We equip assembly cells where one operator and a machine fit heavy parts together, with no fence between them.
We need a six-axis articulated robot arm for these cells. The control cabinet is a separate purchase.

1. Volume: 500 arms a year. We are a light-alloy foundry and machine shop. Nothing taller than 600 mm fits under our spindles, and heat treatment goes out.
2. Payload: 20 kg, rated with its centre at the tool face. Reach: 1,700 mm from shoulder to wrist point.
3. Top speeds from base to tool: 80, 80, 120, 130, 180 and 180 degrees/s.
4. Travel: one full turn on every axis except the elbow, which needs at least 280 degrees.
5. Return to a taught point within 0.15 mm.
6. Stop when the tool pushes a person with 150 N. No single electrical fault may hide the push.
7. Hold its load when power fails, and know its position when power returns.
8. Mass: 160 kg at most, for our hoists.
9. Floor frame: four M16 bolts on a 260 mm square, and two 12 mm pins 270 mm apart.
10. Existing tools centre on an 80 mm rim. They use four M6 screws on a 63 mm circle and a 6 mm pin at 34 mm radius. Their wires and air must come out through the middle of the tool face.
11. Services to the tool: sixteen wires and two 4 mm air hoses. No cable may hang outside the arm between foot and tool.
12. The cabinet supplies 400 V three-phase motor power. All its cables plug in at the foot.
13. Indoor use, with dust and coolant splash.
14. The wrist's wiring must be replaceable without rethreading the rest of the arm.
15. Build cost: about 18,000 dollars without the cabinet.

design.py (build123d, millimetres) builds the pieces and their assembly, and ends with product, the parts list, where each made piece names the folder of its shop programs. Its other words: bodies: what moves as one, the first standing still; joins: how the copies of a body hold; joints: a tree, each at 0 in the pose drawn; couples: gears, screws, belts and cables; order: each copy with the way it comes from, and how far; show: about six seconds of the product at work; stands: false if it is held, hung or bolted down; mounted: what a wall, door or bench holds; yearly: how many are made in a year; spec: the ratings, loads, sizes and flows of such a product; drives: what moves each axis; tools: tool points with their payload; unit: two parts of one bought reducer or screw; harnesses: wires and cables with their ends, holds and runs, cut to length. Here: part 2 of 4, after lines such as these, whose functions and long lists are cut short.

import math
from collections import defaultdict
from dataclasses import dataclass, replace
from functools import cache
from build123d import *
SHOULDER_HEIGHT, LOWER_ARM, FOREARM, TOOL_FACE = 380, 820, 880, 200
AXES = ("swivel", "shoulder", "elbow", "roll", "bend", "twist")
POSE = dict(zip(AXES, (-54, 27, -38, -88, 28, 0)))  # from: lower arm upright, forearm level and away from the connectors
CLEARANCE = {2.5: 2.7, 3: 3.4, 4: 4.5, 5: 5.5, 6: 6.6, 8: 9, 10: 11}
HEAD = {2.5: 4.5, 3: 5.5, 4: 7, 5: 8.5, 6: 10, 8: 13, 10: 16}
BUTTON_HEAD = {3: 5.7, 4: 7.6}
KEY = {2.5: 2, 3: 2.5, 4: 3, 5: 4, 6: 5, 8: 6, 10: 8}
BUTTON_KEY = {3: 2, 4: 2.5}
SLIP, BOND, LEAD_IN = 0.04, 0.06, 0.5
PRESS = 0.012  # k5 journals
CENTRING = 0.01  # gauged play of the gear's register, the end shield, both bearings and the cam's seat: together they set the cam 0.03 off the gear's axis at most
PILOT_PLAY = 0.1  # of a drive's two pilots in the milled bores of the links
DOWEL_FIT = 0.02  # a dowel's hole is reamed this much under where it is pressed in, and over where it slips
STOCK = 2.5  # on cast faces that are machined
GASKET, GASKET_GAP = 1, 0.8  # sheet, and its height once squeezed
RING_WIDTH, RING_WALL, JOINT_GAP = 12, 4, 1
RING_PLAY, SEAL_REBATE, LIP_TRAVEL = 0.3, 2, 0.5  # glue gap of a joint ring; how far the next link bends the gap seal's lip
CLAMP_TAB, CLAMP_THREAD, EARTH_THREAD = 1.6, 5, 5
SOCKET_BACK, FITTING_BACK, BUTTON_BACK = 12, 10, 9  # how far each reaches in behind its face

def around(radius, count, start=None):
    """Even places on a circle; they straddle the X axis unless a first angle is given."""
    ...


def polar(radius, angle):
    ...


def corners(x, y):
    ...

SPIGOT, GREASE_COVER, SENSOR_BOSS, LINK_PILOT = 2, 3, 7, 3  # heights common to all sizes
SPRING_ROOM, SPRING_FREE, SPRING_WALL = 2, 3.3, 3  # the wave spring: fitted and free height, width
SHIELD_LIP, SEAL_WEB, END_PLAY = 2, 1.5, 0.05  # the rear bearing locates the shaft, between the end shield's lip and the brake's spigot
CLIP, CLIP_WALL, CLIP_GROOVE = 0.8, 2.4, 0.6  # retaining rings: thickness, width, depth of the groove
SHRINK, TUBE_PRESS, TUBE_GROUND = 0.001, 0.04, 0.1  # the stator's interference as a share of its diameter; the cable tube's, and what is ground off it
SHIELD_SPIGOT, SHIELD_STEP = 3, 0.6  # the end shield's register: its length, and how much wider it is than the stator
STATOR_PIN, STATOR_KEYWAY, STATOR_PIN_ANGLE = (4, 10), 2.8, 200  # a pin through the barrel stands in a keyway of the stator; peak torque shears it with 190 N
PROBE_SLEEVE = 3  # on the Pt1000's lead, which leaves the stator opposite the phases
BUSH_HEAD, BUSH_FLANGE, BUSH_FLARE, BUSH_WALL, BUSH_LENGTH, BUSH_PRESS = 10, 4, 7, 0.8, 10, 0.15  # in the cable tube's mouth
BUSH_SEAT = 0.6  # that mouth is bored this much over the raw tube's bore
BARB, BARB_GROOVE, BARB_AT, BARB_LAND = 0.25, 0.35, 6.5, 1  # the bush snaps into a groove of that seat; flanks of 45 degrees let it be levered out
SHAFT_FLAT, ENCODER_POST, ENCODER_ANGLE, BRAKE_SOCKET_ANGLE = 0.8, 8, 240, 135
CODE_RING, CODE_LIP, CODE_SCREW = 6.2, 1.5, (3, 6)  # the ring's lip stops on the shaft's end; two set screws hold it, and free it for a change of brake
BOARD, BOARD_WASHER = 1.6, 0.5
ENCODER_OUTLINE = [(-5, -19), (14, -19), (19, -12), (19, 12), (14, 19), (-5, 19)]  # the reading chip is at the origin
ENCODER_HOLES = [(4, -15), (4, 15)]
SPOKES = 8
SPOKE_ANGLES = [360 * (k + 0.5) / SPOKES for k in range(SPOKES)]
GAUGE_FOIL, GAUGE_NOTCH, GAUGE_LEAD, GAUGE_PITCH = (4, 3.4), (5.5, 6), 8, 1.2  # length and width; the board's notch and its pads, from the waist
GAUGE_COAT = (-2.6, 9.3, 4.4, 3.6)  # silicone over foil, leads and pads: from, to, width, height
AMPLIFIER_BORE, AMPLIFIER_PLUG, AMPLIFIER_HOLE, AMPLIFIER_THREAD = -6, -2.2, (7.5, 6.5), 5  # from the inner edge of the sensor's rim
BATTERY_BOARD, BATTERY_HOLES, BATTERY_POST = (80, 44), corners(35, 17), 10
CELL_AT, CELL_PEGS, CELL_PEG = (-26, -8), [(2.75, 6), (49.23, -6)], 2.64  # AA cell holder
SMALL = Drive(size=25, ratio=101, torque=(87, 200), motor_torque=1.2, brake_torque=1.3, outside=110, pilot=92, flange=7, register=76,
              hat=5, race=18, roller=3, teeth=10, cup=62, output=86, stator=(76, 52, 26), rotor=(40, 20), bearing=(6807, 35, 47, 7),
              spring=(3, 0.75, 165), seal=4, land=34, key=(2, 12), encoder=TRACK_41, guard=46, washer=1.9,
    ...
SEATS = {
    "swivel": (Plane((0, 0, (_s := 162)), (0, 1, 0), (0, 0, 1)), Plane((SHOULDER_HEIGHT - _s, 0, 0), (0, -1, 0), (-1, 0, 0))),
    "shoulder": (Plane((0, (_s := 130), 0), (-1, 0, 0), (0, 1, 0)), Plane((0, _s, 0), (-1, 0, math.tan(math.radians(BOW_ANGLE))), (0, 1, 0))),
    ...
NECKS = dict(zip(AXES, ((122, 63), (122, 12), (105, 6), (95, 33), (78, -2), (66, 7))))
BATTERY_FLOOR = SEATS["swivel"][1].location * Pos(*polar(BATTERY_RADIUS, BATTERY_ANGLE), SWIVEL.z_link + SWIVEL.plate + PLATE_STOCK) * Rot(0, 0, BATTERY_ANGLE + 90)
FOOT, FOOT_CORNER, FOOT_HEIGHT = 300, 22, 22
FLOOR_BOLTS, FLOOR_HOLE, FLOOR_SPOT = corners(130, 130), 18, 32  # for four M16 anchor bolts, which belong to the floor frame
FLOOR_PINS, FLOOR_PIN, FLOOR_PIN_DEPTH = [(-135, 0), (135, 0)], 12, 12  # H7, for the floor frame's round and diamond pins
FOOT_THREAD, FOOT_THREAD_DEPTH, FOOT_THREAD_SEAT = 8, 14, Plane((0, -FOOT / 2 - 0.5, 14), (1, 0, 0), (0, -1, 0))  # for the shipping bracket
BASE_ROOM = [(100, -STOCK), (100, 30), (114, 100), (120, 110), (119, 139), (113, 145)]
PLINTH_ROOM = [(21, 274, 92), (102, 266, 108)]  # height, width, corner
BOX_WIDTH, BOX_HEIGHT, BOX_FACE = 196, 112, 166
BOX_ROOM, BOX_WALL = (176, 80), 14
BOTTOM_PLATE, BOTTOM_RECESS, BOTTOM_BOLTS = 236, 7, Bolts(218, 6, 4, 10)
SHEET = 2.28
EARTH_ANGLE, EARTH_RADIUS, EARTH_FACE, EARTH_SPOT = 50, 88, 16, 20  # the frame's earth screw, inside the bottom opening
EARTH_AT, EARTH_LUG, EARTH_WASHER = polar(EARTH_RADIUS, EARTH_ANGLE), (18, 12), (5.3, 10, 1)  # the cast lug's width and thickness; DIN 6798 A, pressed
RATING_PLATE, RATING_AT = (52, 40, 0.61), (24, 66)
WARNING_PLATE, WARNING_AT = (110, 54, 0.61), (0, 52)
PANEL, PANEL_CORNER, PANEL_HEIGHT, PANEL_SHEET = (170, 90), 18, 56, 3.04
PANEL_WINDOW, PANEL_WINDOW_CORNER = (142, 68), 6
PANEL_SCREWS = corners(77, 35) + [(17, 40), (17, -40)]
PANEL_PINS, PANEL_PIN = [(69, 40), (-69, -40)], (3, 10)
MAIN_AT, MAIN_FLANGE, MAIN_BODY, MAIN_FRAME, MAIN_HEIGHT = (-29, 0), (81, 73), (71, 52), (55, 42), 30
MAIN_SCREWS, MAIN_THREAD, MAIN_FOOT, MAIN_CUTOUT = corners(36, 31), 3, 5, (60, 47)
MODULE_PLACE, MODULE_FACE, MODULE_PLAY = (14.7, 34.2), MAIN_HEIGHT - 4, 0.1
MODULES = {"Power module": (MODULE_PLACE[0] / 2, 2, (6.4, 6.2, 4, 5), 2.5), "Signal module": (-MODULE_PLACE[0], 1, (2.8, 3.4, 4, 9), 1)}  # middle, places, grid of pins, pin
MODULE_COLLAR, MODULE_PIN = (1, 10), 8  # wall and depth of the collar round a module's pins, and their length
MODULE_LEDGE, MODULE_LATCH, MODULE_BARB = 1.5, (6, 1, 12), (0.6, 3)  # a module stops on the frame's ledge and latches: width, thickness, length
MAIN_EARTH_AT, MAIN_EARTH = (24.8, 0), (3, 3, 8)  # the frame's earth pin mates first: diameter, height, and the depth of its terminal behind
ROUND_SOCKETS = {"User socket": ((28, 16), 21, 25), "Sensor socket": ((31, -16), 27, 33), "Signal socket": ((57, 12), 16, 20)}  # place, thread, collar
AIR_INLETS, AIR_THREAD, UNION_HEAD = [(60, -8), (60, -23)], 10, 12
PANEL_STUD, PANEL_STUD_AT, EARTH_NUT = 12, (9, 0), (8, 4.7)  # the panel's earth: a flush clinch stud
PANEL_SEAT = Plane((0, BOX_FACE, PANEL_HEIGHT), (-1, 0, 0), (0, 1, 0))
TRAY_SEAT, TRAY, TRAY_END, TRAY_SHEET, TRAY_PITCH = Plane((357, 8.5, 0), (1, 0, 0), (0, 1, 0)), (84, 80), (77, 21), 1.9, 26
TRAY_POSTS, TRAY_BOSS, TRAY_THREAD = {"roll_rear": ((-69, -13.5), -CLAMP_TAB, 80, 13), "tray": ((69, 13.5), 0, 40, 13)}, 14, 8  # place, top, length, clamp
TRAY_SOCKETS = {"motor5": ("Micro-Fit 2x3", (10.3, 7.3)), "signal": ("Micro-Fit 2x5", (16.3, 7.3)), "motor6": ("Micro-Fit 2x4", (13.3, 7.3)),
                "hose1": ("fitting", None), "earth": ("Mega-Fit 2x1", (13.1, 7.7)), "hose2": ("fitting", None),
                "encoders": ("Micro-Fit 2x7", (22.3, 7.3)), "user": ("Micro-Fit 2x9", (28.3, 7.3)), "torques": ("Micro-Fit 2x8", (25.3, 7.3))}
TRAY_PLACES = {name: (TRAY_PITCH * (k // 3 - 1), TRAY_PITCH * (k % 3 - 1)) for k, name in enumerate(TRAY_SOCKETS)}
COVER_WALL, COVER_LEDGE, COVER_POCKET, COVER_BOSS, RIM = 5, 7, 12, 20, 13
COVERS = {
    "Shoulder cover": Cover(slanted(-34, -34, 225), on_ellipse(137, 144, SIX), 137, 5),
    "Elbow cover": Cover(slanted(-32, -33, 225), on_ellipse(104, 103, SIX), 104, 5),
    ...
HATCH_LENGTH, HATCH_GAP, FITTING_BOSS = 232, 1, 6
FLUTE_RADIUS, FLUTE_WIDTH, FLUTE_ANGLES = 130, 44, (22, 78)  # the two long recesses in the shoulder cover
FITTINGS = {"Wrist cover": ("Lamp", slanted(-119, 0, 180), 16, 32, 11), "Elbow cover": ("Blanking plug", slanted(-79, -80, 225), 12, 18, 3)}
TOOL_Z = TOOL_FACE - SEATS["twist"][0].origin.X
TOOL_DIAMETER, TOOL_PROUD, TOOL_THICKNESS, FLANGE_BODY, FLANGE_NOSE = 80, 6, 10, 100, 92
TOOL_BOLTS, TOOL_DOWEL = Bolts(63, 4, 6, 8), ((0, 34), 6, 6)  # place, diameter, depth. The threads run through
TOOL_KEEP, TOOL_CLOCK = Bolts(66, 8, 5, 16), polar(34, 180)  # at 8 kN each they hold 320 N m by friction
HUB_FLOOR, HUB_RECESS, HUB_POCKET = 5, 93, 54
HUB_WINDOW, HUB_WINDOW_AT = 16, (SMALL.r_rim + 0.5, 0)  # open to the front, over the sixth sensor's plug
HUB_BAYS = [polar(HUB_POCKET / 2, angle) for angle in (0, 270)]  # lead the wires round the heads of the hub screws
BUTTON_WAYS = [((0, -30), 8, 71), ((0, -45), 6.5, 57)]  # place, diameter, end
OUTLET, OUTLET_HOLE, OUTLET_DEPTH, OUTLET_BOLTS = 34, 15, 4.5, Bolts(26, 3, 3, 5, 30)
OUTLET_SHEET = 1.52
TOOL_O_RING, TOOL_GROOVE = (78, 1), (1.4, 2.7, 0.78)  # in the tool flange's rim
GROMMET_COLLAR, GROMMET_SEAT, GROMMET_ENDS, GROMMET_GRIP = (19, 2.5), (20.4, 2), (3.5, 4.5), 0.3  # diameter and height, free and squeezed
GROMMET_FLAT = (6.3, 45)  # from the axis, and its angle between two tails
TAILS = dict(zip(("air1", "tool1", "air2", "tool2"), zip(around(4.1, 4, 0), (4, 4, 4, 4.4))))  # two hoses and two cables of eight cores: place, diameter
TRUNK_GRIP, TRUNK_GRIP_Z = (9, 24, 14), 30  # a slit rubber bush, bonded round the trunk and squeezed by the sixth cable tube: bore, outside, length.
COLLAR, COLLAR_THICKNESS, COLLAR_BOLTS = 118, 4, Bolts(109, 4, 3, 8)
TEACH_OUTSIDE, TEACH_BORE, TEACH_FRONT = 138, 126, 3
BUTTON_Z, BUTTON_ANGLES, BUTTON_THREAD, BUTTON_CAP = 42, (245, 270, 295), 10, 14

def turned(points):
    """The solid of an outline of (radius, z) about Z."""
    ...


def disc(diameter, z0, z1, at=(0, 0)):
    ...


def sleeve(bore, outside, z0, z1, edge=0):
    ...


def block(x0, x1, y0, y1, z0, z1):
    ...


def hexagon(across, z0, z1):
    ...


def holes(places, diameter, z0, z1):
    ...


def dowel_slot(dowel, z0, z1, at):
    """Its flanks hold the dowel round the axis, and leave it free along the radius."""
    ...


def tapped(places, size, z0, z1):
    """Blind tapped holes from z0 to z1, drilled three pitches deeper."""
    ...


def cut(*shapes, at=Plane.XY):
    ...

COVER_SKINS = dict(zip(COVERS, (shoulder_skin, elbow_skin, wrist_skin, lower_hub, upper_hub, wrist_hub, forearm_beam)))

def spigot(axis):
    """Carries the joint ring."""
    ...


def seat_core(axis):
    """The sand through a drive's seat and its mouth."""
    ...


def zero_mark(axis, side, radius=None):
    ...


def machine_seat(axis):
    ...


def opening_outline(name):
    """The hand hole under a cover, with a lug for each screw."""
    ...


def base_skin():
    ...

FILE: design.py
@cache
def base_core():
    with BuildPart() as core:
        for z, width, corner in PLINTH_ROOM:
            with BuildSketch(Plane.XY.offset(z)):
                RectangleRounded(width, width, corner)
        loft(ruled=True)
        fillet(core.edges().filter_by(Plane.XY), 6)
        add(turned([(0, -STOCK), *BASE_ROOM, (0, BASE_ROOM[-1][1])]))
        add(seat_core("swivel"))
        with BuildSketch(PANEL_SEAT.offset(8)):
            RectangleRounded(*PANEL_WINDOW, PANEL_WINDOW_CORNER)
        extrude(amount=-100)
        with BuildSketch(PANEL_SEAT.offset(-BOX_WALL)):
            with Locations((0, 4)):
                RectangleRounded(*BOX_ROOM, PANEL_WINDOW_CORNER)
        extrude(amount=-70)
        with BuildSketch(Plane.XY.offset(EARTH_FACE - STOCK)):
            SlotCenterPoint(polar(BASE_ROOM[0][0], EARTH_ANGLE), EARTH_AT, EARTH_LUG[0])
        extrude(amount=EARTH_LUG[1] + STOCK, taper=2, mode=Mode.SUBTRACT)
    return core.part


def make_base():
    with BuildPart() as base:
        add(base_skin())
        add(spigot("swivel"))
        cut(block(-FOOT, FOOT, -FOOT, FOOT, -10, 0), block(-FOOT, FOOT, BOX_FACE, FOOT, 0, FOOT))
        cut(base_core())
        machine_seat("swivel")
        cut(*holes(FLOOR_BOLTS, FLOOR_HOLE, 0, FOOT_HEIGHT), *holes(FLOOR_BOLTS, FLOOR_SPOT, FOOT_HEIGHT, FOOT_HEIGHT + 5), disc(BOTTOM_PLATE + 2, 0, BOTTOM_RECESS))
        cut(*holes(FLOOR_PINS, FLOOR_PIN, 0, FLOOR_PIN_DEPTH))
        cut(*tapped(BOTTOM_BOLTS.places, BOTTOM_BOLTS.size, BOTTOM_RECESS, BOTTOM_RECESS + BOTTOM_BOLTS.length))
        cut(disc(EARTH_SPOT, 0, EARTH_FACE, EARTH_AT), disc(EARTH_THREAD, 0, EARTH_FACE + EARTH_LUG[1] + 1, EARTH_AT))
        cut(*tapped([(0, 0)], FOOT_THREAD, 0, -FOOT_THREAD_DEPTH), at=FOOT_THREAD_SEAT)
        cut(*tapped(PANEL_SCREWS, 4, 0, -10), *holes(PANEL_PINS, PANEL_PIN[0] - DOWEL_FIT, 0, -PANEL_PIN[1] / 2 - 2), at=PANEL_SEAT)
    return base.part


# ================================================================== covers; z = 0 is the face on the gasket
def cover_face(name):
    return COVERS[name].seat.offset(GASKET_GAP)


def fitting_seat(name):
    return cover_face(name).location.inverse() * FITTINGS[name][1].location


def flutes(grown):
    """The two recesses along the shoulder cover's lower rim."""
    with BuildPart() as both:
        with BuildSketch(Plane.XY.offset(-STOCK - 2 if grown else COVER_LEDGE + 1.5)):
            for side in (1, -1):
                SlotArc(Edge.make_three_point_arc(*[polar(FLUTE_RADIUS + FLUTE_WIDTH / 2 + out, side * angle)
                                                    for out, angle in zip((-3, 1, 6), (FLUTE_ANGLES[0], sum(FLUTE_ANGLES) / 2, FLUTE_ANGLES[1]))]), FLUTE_WIDTH + 2 * grown)
        extrude(amount=70, taper=-2)
    return both.part


def notch(at, width, toward=None):
    """A slot from a screw out through the cover's side; as a rule, straight away from the middle."""
    with BuildSketch() as slot:
        SlotCenterPoint(Vector(at) + (Vector(at).normalized() if toward is None else toward) * 12, at, width)
    return slot.sketch.face()


@cache
def cover_core(name):
    """The hollow of a cover, between its screw bosses"""
    bosses = [Pos(0, 0, -STOCK - 1) * notch(at, COVER_BOSS, COVERS[name].way_out(at)) for at in COVERS[name].screws]
    with BuildPart() as room:
        add(cover_face(name).location.inverse() * COVER_SKINS[name](COVER_WALL))
        with BuildSketch(Plane.XY.offset(-STOCK - 0.5)):
            Rectangle(HATCH_LENGTH - 2 * (HATCH_GAP + COVER_WALL) if name == "Hatch" else 400, 400)
        extrude(amount=150, taper=1.5, mode=Mode.INTERSECT)
        extrude(bosses, 80, taper=-2, mode=Mode.SUBTRACT)
        if name == "Shoulder cover":
            cut(flutes(COVER_WALL))
        if name in FITTINGS:
            cut(turned([(0, -FITTING_BOSS), (FITTINGS[name][3] / 2, -FITTING_BOSS), (FITTINGS[name][3] / 2 + 10, 2), (0, 2)]), at=fitting_seat(name))
    return room.part


@cache
def cover_body(name):
    """The outside of a cover as cast, with stock on its rim."""
    with BuildPart() as body:
        add(cover_face(name).location.inverse() * COVER_SKINS[name]())
        with BuildSketch(Plane.XY.offset(-STOCK)):
            Rectangle(HATCH_LENGTH - 2 * HATCH_GAP if name == "Hatch" else 400, 400)
        extrude(amount=150, taper=1.5, mode=Mode.INTERSECT)
        if name == "Shoulder cover":
            cut(flutes(0))
    return body.part


def make_cover(name):
    cover = COVERS[name]
    pockets = [Pos(0, 0, COVER_LEDGE) * notch(at, COVER_POCKET, cover.way_out(at)) for at in cover.screws]
    with BuildPart() as part:
        add(cover_body(name))
        cut(cover_core(name), disc(400, -10, 0))
        extrude(pockets, 80, mode=Mode.SUBTRACT)
        cut(*holes(cover.screws, CLEARANCE[cover.size], -1, COVER_LEDGE + 1))
        if name in FITTINGS:
            _, _, thread, head, _ = FITTINGS[name]
            cut(turned([(0, -15), (thread / 2, -15), (thread / 2, 0), (head / 2 + 1, 0), (head / 2 + 1, 10), (0, 10)]), at=fitting_seat(name))
    return part.part


def gasket_outline(name):
    face = Face.make_rect(HATCH_LENGTH - 2 * HATCH_GAP if name == "Hatch" else 400, 400)
    return (cover_face(name).location.inverse() * COVER_SKINS[name]() & face).faces()[0]


def make_cover_gasket(name):
    cover = COVERS[name]
    with BuildPart() as gasket:
        extrude(gasket_outline(name), GASKET, dir=(0, 0, 1))
        extrude(opening_outline(name), GASKET, dir=(0, 0, 1), mode=Mode.SUBTRACT)
        cut(*holes(cover.screws, CLEARANCE[cover.size], 0, GASKET))
    return gasket.part


# ================================================================== made pieces of a drive
# Each turned piece has an outside and an inside outline of (radius, z, chamfer), both with z rising.
def lathe_solid(outlines):
    outside, inside = outlines
    return turned(outside + inside[::-1])


def motor_housing_outlines(d):
    """A web parts the front bearing and its spring from the seal, which goes in from the gear's side."""
    barrel, pilot, register, stator = d.pilot / 2 - 0.5, (d.pilot - PILOT_PLAY) / 2, (d.register - CENTRING) / 2, stator_seat(d) / 2
    bearing, seal, web, top = (d.bearing[2] + CENTRING) / 2, d.land / 2 + d.seal, d.z_seal - SEAL_WEB, d.flange + SPIGOT
    shield = (d.stator[0] + SHIELD_STEP) / 2  # bored to size once the stator has stretched the barrel
    return ([(barrel, d.z_end, LEAD_IN), (barrel, -7), (pilot, -6), (pilot, 0), (d.outside / 2, 0, 0.3), (d.outside / 2, d.flange, 0.3), (register, d.flange), (register, top, LEAD_IN),
             (seal + 4, top), (seal + 4, d.z_boss, 0.3)],
            [(shield, d.z_end, 0.3), (shield, d.z_shield + 0.2), (stator, d.z_shield + 0.6), (stator, d.z_stator), (stator - 4, d.z_stator), (stator - 4, d.z_bearing), (bearing, d.z_bearing, LEAD_IN),
             (bearing, web), (d.land / 2 + 1.5, web), (d.land / 2 + 1.5, d.z_seal), (seal, d.z_seal), (seal, d.z_boss, LEAD_IN)])


def stator_seat(d):
    """The housing is shrunk onto the stator at 130 C. The fit centres and cools it; the pin holds its torque."""
    return round(d.stator[0] * (1 - SHRINK), 2)


def make_motor_housing(d):
    with BuildPart() as housing:
        add(lathe_solid(motor_housing_outlines(d)))
        cut(*holes(d.mount.places, CLEARANCE[d.mount.size], 0, d.flange), *holes(d.keep.places, d.keep.size, 0, d.flange), disc(d.dowel[0] + DOWEL_FIT, 0, d.flange, d.mount_dowel))
        cut(*tapped(d.shield.places, d.shield.size, d.z_end, d.z_shield_thread), d.stator_pin * disc(STATOR_PIN[0] - DOWEL_FIT, 0, 20))
    return housing.part


def end_shield_outlines(d):
    barrel, spigot_radius, bearing, lip = d.pilot / 2 - 0.5, (d.stator[0] + SHIELD_STEP - CENTRING) / 2, (d.bearing[2] + CENTRING) / 2, d.z_shield - SHIELD_LIP
    return ([(barrel, d.z_brake, LEAD_IN), (barrel, d.z_end, 0.3), (spigot_radius, d.z_end), (spigot_radius, d.z_shield, LEAD_IN)],
            [(bearing, d.z_brake, LEAD_IN), (bearing, lip), (d.bearing[2] / 2 - 2, lip), (d.bearing[2] / 2 - 2, d.z_shield)])


def make_end_shield(d):
    lead_ways = [Pos(0, 0, d.z_brake) * notch(at, d.notch) for at in d.lead_ways]
    with BuildPart() as shield:
        add(lathe_solid(end_shield_outlines(d)))
        extrude(lead_ways, d.z_shield - d.z_brake, mode=Mode.SUBTRACT)
        cut(*holes(d.shield.places, CLEARANCE[d.shield.size], d.z_brake, d.z_shield), *holes(d.brake_bolts.places, d.brake_bolts.size, d.z_brake, d.z_shield))
    return shield.part


def motor_shaft_outlines(d):
    """Each seat is smaller than the one behind it, so that no ring is pressed over a seal's land."""
    shaft = d.bearing[1]
    tail, nose, journal, shoulder, rotor = (d.tail - 0.03) / 2, (d.nose - 0.03) / 2, (shaft + PRESS) / 2, shaft / 2 + 1.5, (d.rotor[0] - BOND) / 2
    cam = (d.nose - CENTRING) / 2
    z_journal, z_land, z_shoulder, top = d.z_brake - 1.6, d.z_spring + 0.5, d.z_shield - SHIELD_LIP, d.z_nose - 0.5
    return ([(tail, d.z_tail, LEAD_IN), (tail, d.flat[0]), (nose, d.flat[0], 0.3), (nose, z_journal), (journal, z_journal, LEAD_IN), (journal, z_shoulder),
             (shoulder, z_shoulder), (shoulder, d.z_shield + 1.5), (rotor, d.z_shield + 1.5, LEAD_IN), (rotor, d.z_rotor), (rotor + 1.5, d.z_rotor), (rotor + 1.5, d.z_bearing - 1.5),
             (shoulder, d.z_bearing - 1.5), (shoulder, d.z_bearing), (journal, d.z_bearing), (journal, z_land), (d.land / 2, z_land + 1.5), (d.land / 2, d.z_wave, 0.3),
             (cam, d.z_wave), (cam, top, LEAD_IN)],
            [(d.shaft_bore / 2, d.z_tail), (d.shaft_bore / 2, top)])


def make_motor_shaft(d):
    with BuildPart() as shaft:
        add(lathe_solid(motor_shaft_outlines(d)))
        cut(block(d.nose / 2 - SHAFT_FLAT, d.nose, -20, 20, *d.flat))
        cut(*[sleeve(seat - 2 * CLIP_GROOVE, seat + 1, z, z + CLIP + END_PLAY) for seat, z in d.clips])
        with BuildSketch(d.key_seat):
            SlotOverall(d.key[1], d.key[0])
        extrude(amount=d.key[0], mode=Mode.SUBTRACT)
    return shaft.part


def grease_cover_outlines(d):
    below, above, seal = (d.cup + 1 - SLIP) / 2, d.r_rim - SLIP / 2, d.nose / 2 + d.seal
    return ([(below, d.z_cover - SPIGOT, LEAD_IN), (below, d.z_cover), (d.output / 2, d.z_cover), (d.output / 2, d.z_sensor), (above, d.z_sensor), (above, d.z_sensor + SPIGOT, LEAD_IN)],
            [(seal, d.z_cover - SPIGOT, LEAD_IN), (seal, d.z_nose), (d.nose / 2 + 1, d.z_nose), (d.nose / 2 + 1, d.z_sensor + SPIGOT)])


def make_grease_cover(d):
    with BuildPart() as cover:
        add(lathe_solid(grease_cover_outlines(d)))
        cut(*holes(d.rim.places, CLEARANCE[d.rim.size], d.z_cover, d.z_sensor))
    return cover.part


def torque_sensor_outlines(d):
    pilot, tube, bore, web = (d.link_pilot - PILOT_PLAY) / 2, (d.tube[0] - TUBE_GROUND - TUBE_PRESS) / 2, d.r_tube, d.z_sensor + SPIGOT + 0.5
    return ([(d.sensor[0] / 2, d.z_sensor, 0.3), (d.sensor[0] / 2, d.z_rim, 0.3), (d.r_hub, d.z_rim), (d.r_hub, d.z_hub, 0.3), (pilot, d.z_hub), (pilot, d.z_link + LINK_PILOT, LEAD_IN)],
            [(d.r_rim, d.z_sensor, LEAD_IN), (d.r_rim, web), (tube, web, LEAD_IN), (tube, d.z_tube_end), (bore, d.z_tube_end), (bore, d.z_link + LINK_PILOT, 2)])


def sensor_slots(d):
    """First and last angle of each slot between two spokes."""
    end = math.degrees(math.asin((d.spoke + d.slot) / 2 / d.r_slot))
    return [(angle + end, angle + 360 / SPOKES - end) for angle in SPOKE_ANGLES]


def rim_seat(d):
    return d.z_rim - d.rim.size - (1 if d.rim.size > 4 else 0.5)


def make_torque_sensor(d):
    with BuildPart() as sensor:
        add(lathe_solid(torque_sensor_outlines(d)))
        with BuildSketch(Plane.XY.offset(d.z_sensor)):
            for first, last in sensor_slots(d):
                SlotArc(Edge.make_circle(d.r_slot, start_angle=first, end_angle=last), d.slot)
        extrude(amount=d.sensor[1], dir=(0, 0, 1), mode=Mode.SUBTRACT)
        cut(*holes(d.rim.places, HEAD[d.rim.size] + 1, rim_seat(d), d.z_rim))
        cut(*holes(d.rim.places, CLEARANCE[d.rim.size], d.z_sensor, d.z_rim), *holes(d.hub.places, d.hub.size, d.z_sensor, d.z_link))
        cut(disc(d.dowel[0] - DOWEL_FIT, d.z_hub - d.dowel[1] / 2 - 1, d.z_link, d.hub_dowel), *tapped(d.amplifier_screws, 2.5, d.z_rim, d.z_rim - AMPLIFIER_THREAD))
    return sensor.part


def bush_seat_outline(d):
    seat, floor, crest = d.r_tube + BUSH_SEAT / 2, d.z_tube + BUSH_LENGTH + 0.5, d.z_tube + BARB_AT
    groove = [(seat, crest - BARB_GROOVE), (seat + BARB_GROOVE, crest), (seat + BARB_GROOVE, floor)]
    return [(seat + 0.3, d.z_tube), (seat, d.z_tube + 0.3), *groove, (d.r_tube, floor + 0.5)]


def make_cable_tube(d):
    outside = (d.tube[0] - TUBE_GROUND) / 2
    with BuildPart() as tube:
        add(turned([*bush_seat_outline(d), (d.r_tube, d.z_tube_end), (outside, d.z_tube_end), (outside, d.z_tube)]))
    return tube.part


def tube_bush_outlines(d):
    neck, seat, bore = d.tube[0] / 2, d.r_tube + (BUSH_SEAT + BUSH_PRESS) / 2, d.r_tube - BUSH_WALL
    guard, back = d.guard / 2, BUSH_FLANGE - BUSH_HEAD
    barb = [(seat, BARB_AT - BARB), (seat + BARB, BARB_AT), (seat + BARB, BARB_AT + BARB_LAND), (seat - 0.3, BUSH_LENGTH)]
    return ([(guard, -BUSH_HEAD, 1), (guard, back), (neck, back), (neck, 0), (seat, 0), *barb], [(bore, -BUSH_HEAD), (bore, BUSH_LENGTH)])


def make_tube_bush(d):
    """A bell mouth for the cable tube; its flange keeps the harness off the spinning code ring."""
    with BuildPart() as bush:
        add(lathe_solid(tube_bush_outlines(d)))
        fillet(bush.edges().filter_by(GeomType.CIRCLE).group_by(Axis.Z)[0].sort_by(SortBy.RADIUS)[0], BUSH_FLARE)
    return bush.part


def make_hub_washer(d):
    """Spreads the load of the hub screws over the casting."""
    return round_plate(2 * d.r_heads - 0.5, d.link_pilot + 0.5, d.hub, d.washer)


def flat_board(outline, screws, hole):
    with BuildPart() as board:
        with BuildSketch():
            Polygon(*outline, align=None)
            with Locations(screws):
                Circle(hole / 2, mode=Mode.SUBTRACT)
        extrude(amount=BOARD)
    return board.part


def make_encoder_board():
    return flat_board(ENCODER_OUTLINE, ENCODER_HOLES, 2.7)


def make_amplifier_board(d):
    """A ring on the sensor's rim, notched round each gauge, with a hole over each rim screw."""
    length, width = GAUGE_NOTCH
    with BuildPart() as board:
        with BuildSketch():
            Circle(d.r_board)
            Circle(d.r_rim + AMPLIFIER_BORE, mode=Mode.SUBTRACT)
            with Locations(d.rim.places):
                Circle(d.access / 2, mode=Mode.SUBTRACT)
            with PolarLocations(d.r_slot - length, SPOKES, SPOKE_ANGLES[0]):
                RectangleRounded(4 * length, width, 1, mode=Mode.SUBTRACT)
            with Locations(d.amplifier_screws):
                Circle(CLEARANCE[2.5] / 2, mode=Mode.SUBTRACT)
        extrude(amount=BOARD)
    return board.part


def make_battery_board():
    with BuildPart() as board:
        add(flat_board(corners(BATTERY_BOARD[0] / 2, BATTERY_BOARD[1] / 2), BATTERY_HOLES, 3.2))
        cut(*holes(CELL_PEGS, CELL_PEG, 0, BOARD), at=Plane(CELL_AT))
    return board.part


# ================================================================== rings, flange and plates
def joint_ring_outline(radius):
    """Drafted away from its lower face; the rebate takes the gap seal."""
    bore, rebate = radius - RING_WALL + RING_PLAY / 2, RING_WIDTH - SEAL_REBATE
    return [(radius + 0.4, 0), (radius + 0.2, RING_WIDTH, LEAD_IN), (bore + 2.05, RING_WIDTH), (bore + 2, rebate), (bore, rebate), (bore + 0.12, 0, LEAD_IN)]


def make_joint_ring(axis):
    with BuildPart() as ring:
        add(turned(joint_ring_outline(NECKS[axis][0])))
    return ring.part


def flange_hub_outlines():
    d, front, seat = SMALL, TOOL_Z - TOOL_PROUD, TOOL_Z - TOOL_THICKNESS
    back, floor = d.z_rim - COLLAR_THICKNESS, d.z_link + HUB_FLOOR
    return ([(COLLAR / 2, back, 0.3), (COLLAR / 2, d.z_rim, 0.3), (FLANGE_BODY / 2, d.z_rim), (FLANGE_BODY / 2, d.z_rim + TEACH_FRONT), (FLANGE_NOSE / 2, front, 2)],
            [(HUB_RECESS / 2, back, LEAD_IN), (HUB_RECESS / 2, d.z_link), (d.link_pilot / 2, d.z_link, LEAD_IN), (d.link_pilot / 2, floor, LEAD_IN), (HUB_POCKET / 2, floor),
             (HUB_POCKET / 2, seat), ((TOOL_DIAMETER + SLIP) / 2, seat), ((TOOL_DIAMETER + SLIP) / 2, front, LEAD_IN)])


def make_flange_hub():
    d, seat = SMALL, TOOL_Z - TOOL_THICKNESS
    with BuildPart() as hub:
        add(lathe_solid(flange_hub_outlines()))
        cut(*holes(d.hub.places, CLEARANCE[d.hub.size], d.z_link, seat), disc(d.dowel[0] + DOWEL_FIT, d.z_link, seat, d.hub_dowel))
        cut(*holes(TOOL_KEEP.places, TOOL_KEEP.size, d.z_link, seat), disc(d.dowel[0] - DOWEL_FIT, d.z_link, seat, TOOL_CLOCK))
        cut(*holes(COLLAR_BOLTS.places, COLLAR_BOLTS.size, 0, d.z_rim))
        cut(disc(HUB_WINDOW, d.z_rim, seat + 0.5, HUB_WINDOW_AT), *[disc(size, 0, end, at) for at, size, end in BUTTON_WAYS])
        cut(*holes(HUB_BAYS, HUB_WINDOW, d.z_link + HUB_FLOOR, seat))
    return hub.part

def tool_flange_outlines():
    back, ledge = TOOL_Z - TOOL_THICKNESS, TOOL_Z - OUTLET_DEPTH - GROMMET_SEAT[1]
    return ([(TOOL_DIAMETER / 2, back, LEAD_IN), (TOOL_DIAMETER / 2, TOOL_Z, LEAD_IN)],
            [(HUB_POCKET / 2, back), (HUB_POCKET / 2, back + 2), (OUTLET_HOLE / 2, back + 2, 0.3), (OUTLET_HOLE / 2, ledge), (GROMMET_SEAT[0] / 2, ledge),
             (GROMMET_SEAT[0] / 2, TOOL_Z - OUTLET_DEPTH, 0.3), (OUTLET / 2, TOOL_Z - OUTLET_DEPTH), (OUTLET / 2, TOOL_Z, LEAD_IN)])


def make_tool_flange():
    back = TOOL_Z - TOOL_THICKNESS
    with BuildPart() as flange:
        add(lathe_solid(tool_flange_outlines()))
        cut(sleeve(TOOL_DIAMETER - 2 * TOOL_GROOVE[2], TOOL_DIAMETER + 1, back + TOOL_GROOVE[0], back + TOOL_GROOVE[1]))
        cut(*holes(TOOL_BOLTS.places, TOOL_BOLTS.size, back, TOOL_Z), disc(TOOL_DOWEL[1], TOOL_Z - TOOL_DOWEL[2], TOOL_Z, TOOL_DOWEL[0]))
        cut(*holes(TOOL_KEEP.places, HEAD[TOOL_KEEP.size] + 1, TOOL_Z - TOOL_KEEP.size - 0.5, TOOL_Z))
        cut(*holes(TOOL_KEEP.places, CLEARANCE[TOOL_KEEP.size], back, TOOL_Z), dowel_slot(SMALL.dowel[0], back, TOOL_Z, TOOL_CLOCK))
        cut(*holes(OUTLET_BOLTS.places, OUTLET_BOLTS.size, back, TOOL_Z))
    return flange.part


def teaching_ring_outlines():
    back, wall, seal = NECKS["twist"][1] + JOINT_GAP, SMALL.z_rim, NECKS["twist"][0]
    return ([(TEACH_OUTSIDE / 2, back, 1), (TEACH_OUTSIDE / 2, wall + TEACH_FRONT, 6)],
            [(seal, back, LEAD_IN), (seal, back + 4), (TEACH_BORE / 2, back + 4), (TEACH_BORE / 2, wall, 3), (FLANGE_BODY / 2 + 0.1, wall, LEAD_IN), (FLANGE_BODY / 2 + 0.1, wall + TEACH_FRONT)])


def button_seats():
    return [Plane((*polar(TEACH_OUTSIDE / 2, angle), BUTTON_Z), (0, 0, 1), (*polar(1, angle), 0)) for angle in BUTTON_ANGLES]


def make_teaching_ring():
    with BuildPart() as ring:
        add(lathe_solid(teaching_ring_outlines()))
        cut(*holes(COLLAR_BOLTS.places, CLEARANCE[COLLAR_BOLTS.size], SMALL.z_rim, TOOL_Z))
        cut(*[seat * disc(BUTTON_THREAD, -8, 1) for seat in button_seats()], zero_mark("twist", 1, TEACH_OUTSIDE / 2))
    return ring.part


def round_plate(outside, bore, bolts, thickness):
    with BuildPart() as plate:
        with BuildSketch():
            Circle(outside / 2)
            if bore:
                Circle(bore / 2, mode=Mode.SUBTRACT)
            with Locations(bolts.places):
                Circle(CLEARANCE[bolts.size] / 2, mode=Mode.SUBTRACT)
        extrude(amount=thickness)
    return plate.part


def make_plug_tray():
    (length, width), (end, half) = TRAY, TRAY_END
    side = [(end, half), (length / 2, width / 2), (-length / 2, width / 2), (-end, half)]
    with BuildPart() as tray:
        with BuildSketch() as blank:
            Polygon(*side, *[(-x, -y) for x, y in side], align=None)
            fillet(blank.vertices(), 5)
            with Locations([at for at, *_ in TRAY_POSTS.values()]):
                Circle(CLEARANCE[CLAMP_THREAD] / 2, mode=Mode.SUBTRACT)
            for name, (_, window) in TRAY_SOCKETS.items():
                with Locations(TRAY_PLACES[name]):
                    if window:
                        Rectangle(*window, mode=Mode.SUBTRACT)
                    else:
                        Circle(AIR_THREAD / 2 + 0.2, mode=Mode.SUBTRACT)
        extrude(amount=TRAY_SHEET)
    return tray.part


def make_grommet():
    """The outlet plate squeezes its collar onto the tool flange, and holds it by a flat; each cable and hose has a tight bore of its own."""
    (collar, thick), (below, above), neck = GROMMET_COLLAR, GROMMET_ENDS, OUTLET_HOLE / 2
    with BuildPart() as grommet:
        add(turned([(0, -below), (neck, -below, LEAD_IN), (neck, -thick / 2), (collar / 2, -thick / 2), (collar / 2, thick / 2), (neck, thick / 2), (neck, above, LEAD_IN), (0, above)]))
        cut(*[disc(size - GROMMET_GRIP, -below, above, at) for at, size in TAILS.values()])
        cut(grommet_flat(thick / 2, above))
    return grommet.part


def grommet_flat(z0, z1):
    across, angle = GROMMET_FLAT
    return Rot(0, 0, angle) * block(across, OUTLET_HOLE / 2 + 1, -across, across, z0, z1)


def make_outlet_plate():
    with BuildPart() as plate:
        add(round_plate(OUTLET - 0.6, OUTLET_HOLE, OUTLET_BOLTS, OUTLET_SHEET))
        add(grommet_flat(0, OUTLET_SHEET))
    return plate.part


def make_bottom_gasket():
    return round_plate(BOTTOM_PLATE, 2 * BASE_ROOM[0][0], BOTTOM_BOLTS, GASKET)


def make_bottom_plate():
    return round_plate(BOTTOM_PLATE, 0, BOTTOM_BOLTS, SHEET)


def panel_blank(thickness):
    with BuildPart() as blank:
        with BuildSketch():
            RectangleRounded(*PANEL, PANEL_CORNER)
            with Locations(PANEL_SCREWS):
                Circle(CLEARANCE[4] / 2, mode=Mode.SUBTRACT)
            with Locations(PANEL_PINS):
                Circle(PANEL_PIN[0] / 2 + 0.15, mode=Mode.SUBTRACT)
        extrude(amount=thickness)
    return blank.part


def make_panel_gasket():
    with BuildPart() as gasket:
        add(panel_blank(GASKET))
        with BuildSketch():
            RectangleRounded(*PANEL_WINDOW, PANEL_WINDOW_CORNER)
        extrude(amount=GASKET, mode=Mode.SUBTRACT)
    return gasket.part


def make_connector_panel():
    with BuildPart() as panel:
        add(panel_blank(PANEL_SHEET))
        with BuildSketch():
            with Locations(MAIN_AT):
                RectangleRounded(*MAIN_CUTOUT, 2)
                with Locations(MAIN_SCREWS):
                    Circle(MAIN_THREAD / 2)
            for at, thread, _ in ROUND_SOCKETS.values():
                with Locations(at):
                    Circle(thread / 2 + 0.2)
            with Locations(AIR_INLETS):
                Circle(AIR_THREAD / 2 + 0.2)
            with Locations(PANEL_STUD_AT):
                Circle(EARTH_THREAD / 2)
        extrude(amount=PANEL_SHEET, mode=Mode.SUBTRACT)
    return panel.part


def label_plate(width, height, thickness):
    with BuildPart() as plate:
        with BuildSketch():
            RectangleRounded(width, height, 3)
        extrude(amount=thickness)
    return plate.part


def make_rating_plate():
    return label_plate(*RATING_PLATE)


def make_warning_plate():
    return label_plate(*WARNING_PLATE)


# ================================================================== bought pieces
def o_ring_groove(bore, cord, z, way):
    return sleeve(bore, bore + 2.8 * cord, *sorted((z, z + way * 0.8 * cord)))


def gear_screw_holes(d):
    return holes(d.mount.places, CLEARANCE[d.mount.size], 0, d.z_heads) + holes(d.keep.places, CLEARANCE[d.keep.size], 0, d.z_heads)


def make_flexspline(d):
    diaphragm, cup = d.flange + SPIGOT + 0.5, d.cup / 2
    with BuildPart() as hat:
        add(turned([(d.register / 2, d.flange, LEAD_IN), (d.outside / 2, d.flange), (d.outside / 2, d.z_race), (d.register / 2, d.z_race), (d.register / 2, diaphragm + 0.8),
                    (cup, diaphragm + 0.8), (cup, d.z_cover - 2.5), (cup - 0.8, d.z_cover - 2.5), (cup - 0.8, diaphragm), (d.register / 2, diaphragm)]))
        cut(*gear_screw_holes(d), o_ring_groove(d.register + 4, d.cord, d.flange, 1))
    return hat.part


def make_circular_spline(d):
    with BuildPart() as ring:
        add(turned([(d.cup / 2 + 0.05, d.z_spline), (d.output / 2, d.z_spline), (d.output / 2, d.z_cover), (d.cup / 2 + 0.5, d.z_cover, 0.4),
                    (d.cup / 2 + 0.5, d.z_cover - 2.5), (d.cup / 2 + 0.05, d.z_cover - 2.5)]))
        cut(*holes(d.rim.places, CLEARANCE[d.rim.size], d.z_spline, d.z_cover), o_ring_groove(d.cup + 3, d.cord, d.z_cover, -1))
    return ring.part


def make_wave_generator(d):
    """Keyed to the shaft, between its shoulder and a retaining ring."""
    cam, hub, top, recess, key = d.cup / 2 - 0.85, d.nose / 2 + 8, d.z_cover - 3, d.nose / 2 + 5, d.key[0]
    with BuildPart() as generator:
        add(turned([(d.nose / 2, d.z_wave, 0.3), (hub, d.z_wave, LEAD_IN), (hub, d.z_spline), (cam, d.z_spline, LEAD_IN), (cam, top, LEAD_IN),
                    (recess, top), (recess, d.z_clip), (d.nose / 2, d.z_clip)]).rotate(Axis.Z, 180))
        cut(block(0, d.key_seat.origin.X + key + 0.2, -key / 2, key / 2, d.z_wave, top))
    return generator.part


def make_key(width, length):
    with BuildPart() as key:
        with BuildSketch():
            SlotOverall(length, width)
        extrude(amount=width)
    return key.part


def make_retaining_ring(shaft):
    with BuildPart() as ring:
        add(sleeve(shaft - 2 * CLIP_GROOVE, shaft + 2 * (CLIP_WALL - CLIP_GROOVE), 0, CLIP))
        cut(block(-shaft, 0, -1.5, 1.5, 0, CLIP))
    return ring.part


def make_output_bearing_outer(d):
    split, middle = d.output / 2 + 0.5, (d.z_race + d.z_heads) / 2
    with BuildPart() as ring:
        add(turned([(split, d.z_race), (d.outside / 2, d.z_race), (d.outside / 2, d.z_heads, 0.3), (split, d.z_heads), (split, middle + d.roller), (split + d.roller, middle), (split, middle - d.roller)]))
        cut(*gear_screw_holes(d))
        cut(*holes(d.keep.places, HEAD[d.keep.size] + 0.5, d.keep.length + 1.5, d.z_heads))
    return ring.part


def make_output_bearing_inner(d):
    """With its row of crossed rollers."""
    split, middle, roller = d.output / 2, (d.z_race + d.z_heads) / 2, d.roller + 0.46
    with BuildPart() as ring:
        add(turned([(d.cup / 2 + 2, d.z_race + 1), (split, d.z_race + 1), (split, middle - roller), (split + roller, middle), (split, middle + roller), (split, d.z_spline), (d.cup / 2 + 2, d.z_spline)]))
        cut(*holes(d.rim.places, d.rim.size, rim_seat(d) - d.rim.length - 3, d.z_spline))
    return ring.part


def make_stator(d):
    """Potted, with a keyway. The phases end in a socket, and the Pt1000 has a lead of its own."""
    outside, bore, length = d.stator
    near, half = d.brake[0] / 2 + 0.5, d.socket / 2 + 1.5
    with BuildPart() as stator:
        add(sleeve(bore, outside, d.z_stator - length, d.z_stator, LEAD_IN))
        add(block(-3, 3, near, outside / 2 - 1, d.z_end - 2, d.z_stator - length))
        add(block(-half, half, near, near + d.socket, d.z_back + 4, d.z_end - 2))
        add(disc(PROBE_SLEEVE, d.z_back + 4, d.z_stator - length, d.probe_lead))
        cut(block(-length / 2, length / 2, -(STATOR_PIN[0] + DOWEL_FIT) / 2, (STATOR_PIN[0] + DOWEL_FIT) / 2, 0, 5), at=d.stator_pin)
    return stator.part


def make_rotor(d):
    with BuildPart() as rotor:
        add(sleeve(d.rotor[0], d.stator[1] - 1.5, d.z_rotor - d.rotor[1], d.z_rotor, LEAD_IN))
    return rotor.part


def make_bearing_ring(d, outer):
    _, bore, outside, width = d.bearing
    split, seat = (bore + 0.36 * (outside - bore)) / 2 + 0.02 * outer, (outside if outer else bore) / 2
    with BuildPart() as ring:
        add(turned([(seat, 0, 0.4), (seat, width, 0.4), (split, width, 0.4), (split, 0.75 * width), (split + width / 4, width / 2), (split, width / 4), (split, 0, 0.4)]))
    return ring.part


def make_wave_spring(d):
    waves, thickness, _ = d.spring
    middle, outside, count = (SPRING_ROOM - thickness) / 2, d.bearing[2] / 2 - 0.5, 6 * waves
    rims = [Edge.make_spline([(*polar(radius, 360 * k / count), middle + (middle + 0.1) * math.cos(math.pi * k / 3)) for k in range(count)], periodic=True, parameters=list(range(count + 1)))
            for radius in (outside - SPRING_WALL, outside)]
    with BuildPart() as spring:
        add(Solid.extrude(Face.make_surface_from_curves(*rims), (0, 0, thickness)))
    return spring.part


def make_lip_seal(shaft, width):
    """Open toward -Z, where the grease is; the rubber case is 0.2 over its bore."""
    r = shaft / 2
    with BuildPart() as seal:
        add(turned([(r + width + 0.1, 0, 0.3), (r + width + 0.1, width, 0.4), (r + 1.2, width), (r - 0.1, 0.45 * width), (r - 0.1, 0.25 * width), (r + 1, 0.25 * width),
                    (r + 2, width - 1.2), (r + width - 1.2, width - 1.2), (r + width - 1.2, 0)]))
    return seal.part


def make_gap_seal(axis):
    """Drawn stretched onto the spigot. Its foot is squeezed by the joint ring; its lip runs on the next link."""
    r, lip = NECKS[axis][0] - RING_WALL, SEAL_REBATE + JOINT_GAP + LIP_TRAVEL
    with BuildPart() as seal:
        add(turned([(r - 0.15, 0), (r + 2.4, 0), (r + 2.4, 1.4), (r + 1.2, 1.6), (r + 2.8, lip), (r + 1.8, lip), (r - 0.15, 1.5)]))
    return seal.part


def make_o_ring(bore, cord):
    with BuildPart() as ring:
        Torus((bore + cord) / 2, cord / 2)
    return ring.part


def make_brake_body(d):
    """Friction plate, armature, springs and coil in one case, with the coil's socket. Its spigot shuts the rear bearing's outer ring in."""
    bore, chamber, mouth_radius = d.nose / 2 + 3.5, d.brake_bolts.circle / 2 - d.brake_bolts.size, d.bearing[1] / 2 + 0.7
    spigot_radius, top = (d.bearing[2] - SLIP) / 2, d.z_rear - END_PLAY
    with BuildPart() as brake:
        add(turned([(mouth_radius, d.z_brake), (spigot_radius - 2.5, d.z_brake), (spigot_radius - 2.5, top), (spigot_radius, top, 0.3), (spigot_radius, d.z_brake), (d.brake[0] / 2, d.z_brake),
                    (d.brake[0] / 2, d.z_back, LEAD_IN), (bore, d.z_back), (bore, d.z_brake - 6), (chamber, d.z_brake - 6), (chamber, d.z_brake - 2), (mouth_radius, d.z_brake - 2)]))
        add(d.brake_socket * block(-4.5, 4.5, -3, 3, -3, 0))
        cut(*holes(d.brake_bolts.places, CLEARANCE[d.brake_bolts.size], d.z_back, d.z_brake), *holes(d.encoder_posts, 2.5, d.z_back, d.z_back + 7))
        cut(disc(CLAMP_THREAD, d.z_back, d.z_back + 8.5, d.clamp_post))
    return brake.part


def make_brake_disc(d):
    rim = d.brake_bolts.circle / 2 - d.brake_bolts.size - 0.7
    with BuildPart() as rotor:
        add(turned([(d.nose / 2, d.z_brake - 2.1), (rim, d.z_brake - 2.1), (rim, d.z_brake - 5.9), (d.nose / 2 + 3, d.z_brake - 5.9), (d.nose / 2 + 3, d.z_back + 2), (d.nose / 2, d.z_back + 2)]))
        add(block(d.nose / 2 - SHAFT_FLAT + 0.03, d.nose / 2 + 0.5, -7, 7, d.z_back + 2, d.z_brake - 2.1))
    return rotor.part


def code_screw_seats(d):
    """The top of each set screw in the code ring."""
    return [Plane((*polar((d.tail - 0.03) / 2 + CODE_SCREW[1], angle), d.z_code + 3.9), (0, 0, 1), (*polar(1, angle), 0)) for angle in (ENCODER_ANGLE, ENCODER_ANGLE + 135)]


def make_code_ring(d):
    outside, top = d.encoder.outside / 2, d.z_code + CODE_RING
    with BuildPart() as ring:
        add(turned([(d.shaft_bore / 2, d.z_code), (outside, d.z_code), (outside, top, 0.3), (d.tail / 2, top, 0.3), (d.tail / 2, d.z_tail), (d.shaft_bore / 2, d.z_tail)]))
        cut(*[seat * disc(CODE_SCREW[0], -CODE_SCREW[1] - 1, 5) for seat in code_screw_seats(d)])
    return ring.part


def make_strain_gauge():
    """A half bridge of two grids at 45 degrees. Its three leads arch over the amplifier's edge, and are soldered on top of it."""
    (length, width), top, thick = GAUGE_FOIL, BOARD_WASHER + BOARD, 0.2
    path = [(length / 2 - 0.8, 0.1), (length / 2 + 0.5, 0.1), (GAUGE_NOTCH[0] - 1, top + 0.8), (GAUGE_NOTCH[0] + 0.5, top + 0.8), (GAUGE_LEAD - 0.8, top), (GAUGE_LEAD + 0.5, top)]
    with BuildPart() as gauge:
        Box(length, width, thick, align=(Align.CENTER, Align.CENTER, Align.MIN))
        with BuildSketch(*[Plane.XZ.offset(k * GAUGE_PITCH) for k in (-1, 0, 1)]):
            Polygon(*path, *[(x, z + thick) for x, z in path[::-1]], align=None)
        extrude(amount=0.25, both=True)
    return gauge.part


def make_gauge_coat():
    start, end, width, height = GAUGE_COAT
    with BuildPart() as coat:
        add(block(start, end, -width / 2, width / 2, 0, height))
        fillet(coat.edges().group_by(Axis.Z)[-1], 0.8)
        cut(block(GAUGE_NOTCH[0], end, -width, width, 0, BOARD_WASHER + BOARD), make_strain_gauge())
    return coat.part


def make_cap_screw(size, length):
    with BuildPart() as screw:
        add(turned([(0, -length), (size / 2, -length, min(0.12 * size, 0.6)), (size / 2, 0), (HEAD[size] / 2, 0), (HEAD[size] / 2, size, 0.1 * size), (0, size)]))
        cut(hexagon(KEY[size], 0.45 * size, size))
    return screw.part


def make_button_screw(size, length):
    radius, height = BUTTON_HEAD[size] / 2, 0.55 * size
    with BuildPart() as screw:
        with BuildSketch(Plane.XZ):
            with BuildLine():
                shank = Polyline((0.42 * size, height), (0, height), (0, -length), (0.4 * size, -length), (size / 2, 0.1 * size - length), (size / 2, 0), (radius, 0), (radius, 0.15 * height))
                RadiusArc(shank @ 0, shank @ 1, 1.1 * radius)
            make_face()
        revolve(axis=Axis.Z)
        cut(hexagon(BUTTON_KEY[size], 0.3 * height, height))
    return screw.part


def make_set_screw(size, length):
    with BuildPart() as screw:
        add(turned([(0, -length), (size / 2, -length, 0.12 * size), (size / 2, 0), (0, 0)]))
        cut(hexagon(size / 2, -0.78 * size, 0))
    return screw.part


def make_dowel(size, length):
    with BuildPart() as pin:
        add(turned([(0, 0), (size / 2, 0, 0.1 * size), (size / 2, length, 0.1 * size), (0, length)]))
    return pin.part


def make_post(size, length):
    """A hexagonal spacer with a stud below and a thread above."""
    with BuildPart() as post:
        add([hexagon(HEAD[size], 0, length), disc(size, -size - 2, 0)])
        cut(disc(size, length - 2 * size - 0.5, length))
    return post.part


def make_board_washer():
    with BuildPart() as washer:
        add(sleeve(2.7, 6, 0, BOARD_WASHER))
    return washer.part


def make_earth_stud():
    with BuildPart() as stud:
        add(turned([(0, 0), (EARTH_THREAD / 2, 0), (EARTH_THREAD / 2, PANEL_STUD, 0.6), (0, PANEL_STUD)]))
    return stud.part


def make_earth_nut():
    with BuildPart() as nut:
        add(hexagon(EARTH_NUT[0], 0, EARTH_NUT[1]))
        cut(disc(EARTH_THREAD, 0, EARTH_NUT[1]))
    return nut.part


def make_lock_washer():
    bore, outside, thickness = EARTH_WASHER
    with BuildPart() as washer:
        with BuildSketch():
            Circle(outside / 2)
            Circle(bore / 2, mode=Mode.SUBTRACT)
            with PolarLocations(outside / 2, 10):
                Rectangle(2, 1, mode=Mode.SUBTRACT)
        extrude(amount=thickness)
    return washer.part


def make_friction_shim(d):
    with BuildPart() as shim:
        add(round_plate(2 * d.r_hub, d.link_pilot + 0.4, d.hub, d.shim))
        cut(disc(d.dowel[0] + 0.4, 0, d.shim, d.hub_dowel))
    return shim.part


def clamp_eye(bore):
    """The middle of a P-clamp's loop, from its screw."""
    return 0, -bore / 2 - 7, bore / 2 + 2


def make_clamp(bore):
    with BuildPart() as clamp:
        with BuildSketch(Plane.YZ):
            with Locations(clamp_eye(bore)[1:]):
                Circle(bore / 2 + 2)
                Circle(bore / 2, mode=Mode.SUBTRACT)
        extrude(amount=6, both=True)
        add(block(-5, 5, clamp_eye(bore)[1] + 2, 5, 0, CLAMP_TAB))
        cut(disc(CLEARANCE[CLAMP_THREAD], 0, CLAMP_TAB))
    return clamp.part


def make_trunk_grip():
    bore, outside, length = TRUNK_GRIP
    with BuildPart() as bush:
        add(sleeve(bore, outside, -length / 2, length / 2, 1))
    return bush.part


def make_main_socket():
    with BuildPart() as socket:
        with BuildSketch():
            RectangleRounded(*MAIN_FLANGE, 4.5)
            with Locations(MAIN_SCREWS):
                Circle(CLEARANCE[MAIN_THREAD] / 2, mode=Mode.SUBTRACT)
        extrude(amount=MAIN_FOOT)
        with BuildSketch():
            RectangleRounded(*MAIN_BODY, 5)
        extrude(amount=MAIN_HEIGHT)
        with BuildSketch(Plane.XY.offset(MAIN_HEIGHT)):
            RectangleRounded(MAIN_BODY[0] - 6, MAIN_BODY[1] - 6, 3)
        extrude(amount=-18, mode=Mode.SUBTRACT)
        with BuildSketch(Plane.XY.offset(-SOCKET_BACK)):
            Rectangle(*MAIN_FRAME)
        extrude(amount=SOCKET_BACK + MODULE_FACE)
        for z, ledge in ((-SOCKET_BACK, MODULE_LEDGE), (MODULE_LEDGE - SOCKET_BACK, 0)):
            with BuildSketch(Plane.XY.offset(z)):
                Rectangle(sum(module[1] for module in MODULES.values()) * MODULE_PLACE[0], MODULE_PLACE[1] - 2 * ledge)
            extrude(amount=MODULE_FACE - z, mode=Mode.SUBTRACT)
        with BuildSketch(Plane.XY.offset(2 * MODULE_PLAY)):
            with Locations([(middle, 0) for middle, *_ in MODULES.values()]):
                Rectangle(MODULE_LATCH[0] + 2 * MODULE_PLAY, MODULE_PLACE[1] + 2 * MODULE_BARB[0])
        extrude(amount=-MODULE_BARB[1] - 4 * MODULE_PLAY, mode=Mode.SUBTRACT)
        chamfer(socket.faces().filter_by_position(Axis.Z, MODULE_FACE, MODULE_FACE)[0].inner_wires()[0].edges(), LEAD_IN)
        add(disc(MAIN_EARTH[0], MODULE_FACE, MODULE_FACE + MAIN_EARTH[1], MAIN_EARTH_AT))
        cut(disc(MAIN_EARTH[0], -SOCKET_BACK, MAIN_EARTH[2] - SOCKET_BACK, MAIN_EARTH_AT))
        with Locations([(-12, side * (MAIN_BODY[1] / 2 + 2), 16) for side in (1, -1)]):
            Box(13, 6, 8)
    return socket.part


def make_module(name):
    """An insulator with its pins; the controller's cable has the sockets. The barbs catch at z = 0."""
    _, places, grid, pin = MODULES[name]
    width, length = places * MODULE_PLACE[0] - MODULE_PLAY, MODULE_PLACE[1] - MODULE_PLAY
    (wall, depth), (latch, leaf, reach), (barb, ramp) = MODULE_COLLAR, MODULE_LATCH, MODULE_BARB
    with BuildPart() as module:
        for z, ledge in ((-SOCKET_BACK, MODULE_LEDGE), (MODULE_LEDGE - SOCKET_BACK, 0)):
            with BuildSketch(Plane.XY.offset(z)):
                Rectangle(width, length - 2 * ledge)
            extrude(amount=MODULE_FACE - z)
        with BuildSketch(Plane.XY.offset(MODULE_FACE)):
            Rectangle(width - 2 * wall, length - 2 * wall)
        extrude(amount=-depth, mode=Mode.SUBTRACT)
        with BuildSketch(Plane.XY.offset(MODULE_FACE - depth)):
            with GridLocations(*grid):
                Circle(pin / 2)
        extrude(amount=MODULE_PIN)
        root, side = ramp - reach, length / 2
        with BuildSketch(Plane.YZ):
            with Locations((side, root)):
                Rectangle(2 * leaf, reach + leaf, align=(Align.MAX, Align.MIN))
            mirror(about=Plane.YZ)
        extrude(amount=latch / 2 + leaf, both=True, mode=Mode.SUBTRACT)
        with BuildSketch(Plane.YZ):
            Polygon((side - leaf, root), (side, root), (side, -ramp), (side + barb, 0), (side, 0), (side, ramp), (side - leaf, ramp), align=None)
            mirror(about=Plane.YZ)
        extrude(amount=latch / 2, both=True)
    return module.part


def make_round_socket(name):
    _, thread, collar = ROUND_SOCKETS[name]
    with BuildPart() as socket:
        add(turned([(0, -SOCKET_BACK), (thread / 2, -SOCKET_BACK), (thread / 2, 0), (collar / 2, 0), (collar / 2, 3, 0.5), (thread / 2, 3), (thread / 2, 14, 0.5), (thread / 2 - 2, 14), (thread / 2 - 2, 6), (0, 6)]))
        add(holes(around(thread / 2 - 4.5, 14 if thread > 20 else 6) + (around(thread / 7, 6) if thread > 20 else []), 1, 6, 12))
    return socket.part


def make_panel_nut(thread):
    with BuildPart() as nut:
        add(hexagon(thread + 3 + thread // 16, 0, 3))
        cut(disc(thread, 0, 3))
    return nut.part


def make_air_inlet():
    with BuildPart() as union:
        add([hexagon(12, 0, 5), disc(AIR_THREAD, -SOCKET_BACK, 0)])
        cut(disc(5, -1, 5), disc(3, -SOCKET_BACK, -1))
    return union.part


def make_hose_union():
    with BuildPart() as union:
        add([hexagon(12, 0, UNION_HEAD), disc(AIR_THREAD, -SOCKET_BACK, 0)])
        cut(disc(3, -SOCKET_BACK, UNION_HEAD))
    return union.part


def make_air_plug():
    with BuildPart() as plug:
        add([disc(9, 0, 2.5), disc(5, -4, 0)])
        cut(block(-5, 5, -0.5, 0.5, 1.2, 2.5))
    return plug.part


def domed_head(thread, length, head, height):
    with BuildPart() as part:
        with BuildSketch(Plane.XZ):
            with BuildLine():
                body = Polyline((head / 6, height), (0, height), (0, -length), (thread / 2, -length), (thread / 2, 0), (head / 2, 0), (head / 2, height / 3))
                RadiusArc(body @ 0, body @ 1, head / 2)
            make_face()
        revolve(axis=Axis.Z)
    return part.part


def make_fitting(cover):
    _, _, thread, head, height = FITTINGS[cover]
    return domed_head(thread, FITTING_BACK, head, height)


def make_button():
    return domed_head(BUTTON_THREAD, BUTTON_BACK, BUTTON_CAP, 3)


LINKS = ("base", "shoulder housing", "lower arm", "elbow housing", "forearm", "wrist", "flange")
FRAME = {"base": Location()}
FRAME["shoulder housing"] = Pos(0, 0, SHOULDER_HEIGHT) * Rot(0, 0, POSE["swivel"] + 90) * Rot(0, 90, 0)
FRAME["lower arm"] = FRAME["shoulder housing"] * Rot(0, POSE["shoulder"] - 180, 0)
FRAME["elbow housing"] = FRAME["lower arm"] * Pos(LOWER_ARM, 0, 0) * Rot(0, POSE["elbow"] - 90, 0)
FRAME["forearm"] = FRAME["elbow housing"] * Rot(-POSE["roll"], 0, 0)
FRAME["wrist"] = FRAME["forearm"] * Pos(FOREARM, 0, 0) * Rot(0, POSE["bend"], 0)
FRAME["flange"] = FRAME["wrist"] * Rot(POSE["twist"], 0, 0)
TURNS_ABOUT = dict(zip(AXES, ((-1, 0, 0), (0, 1, 0), (0, 1, 0), (-1, 0, 0), (0, 1, 0), (1, 0, 0))))  # in the link that the axis moves
HOLDER = dict(zip(AXES, ("base", "shoulder housing", "elbow housing", "forearm", "wrist", "wrist")))
DRIVEN = dict(zip(AXES, ("shoulder housing", "lower arm", "lower arm", "elbow housing", "forearm", "flange")))
COVER_LINKS = dict(zip(COVERS, ("shoulder housing", "elbow housing", "wrist", "lower arm", "lower arm", "forearm", "forearm")))
FIXED = {axis: FRAME[HOLDER[axis]] * SEATS[axis][0].location for axis in AXES}
OUTPUT = {axis: FRAME[DRIVEN[axis]] * SEATS[axis][1].location for axis in AXES}
PANEL_FACE = PANEL_SEAT.offset(GASKET_GAP + PANEL_SHEET).location
BOTTOM = Pos(0, 0, BOTTOM_RECESS - GASKET_GAP - SHEET)
OVER = Rot(180, 0, 0)
BATTERY_SEAT = FRAME["shoulder housing"] * BATTERY_FLOOR
TRAY_FACE = FRAME["forearm"] * TRAY_SEAT.location
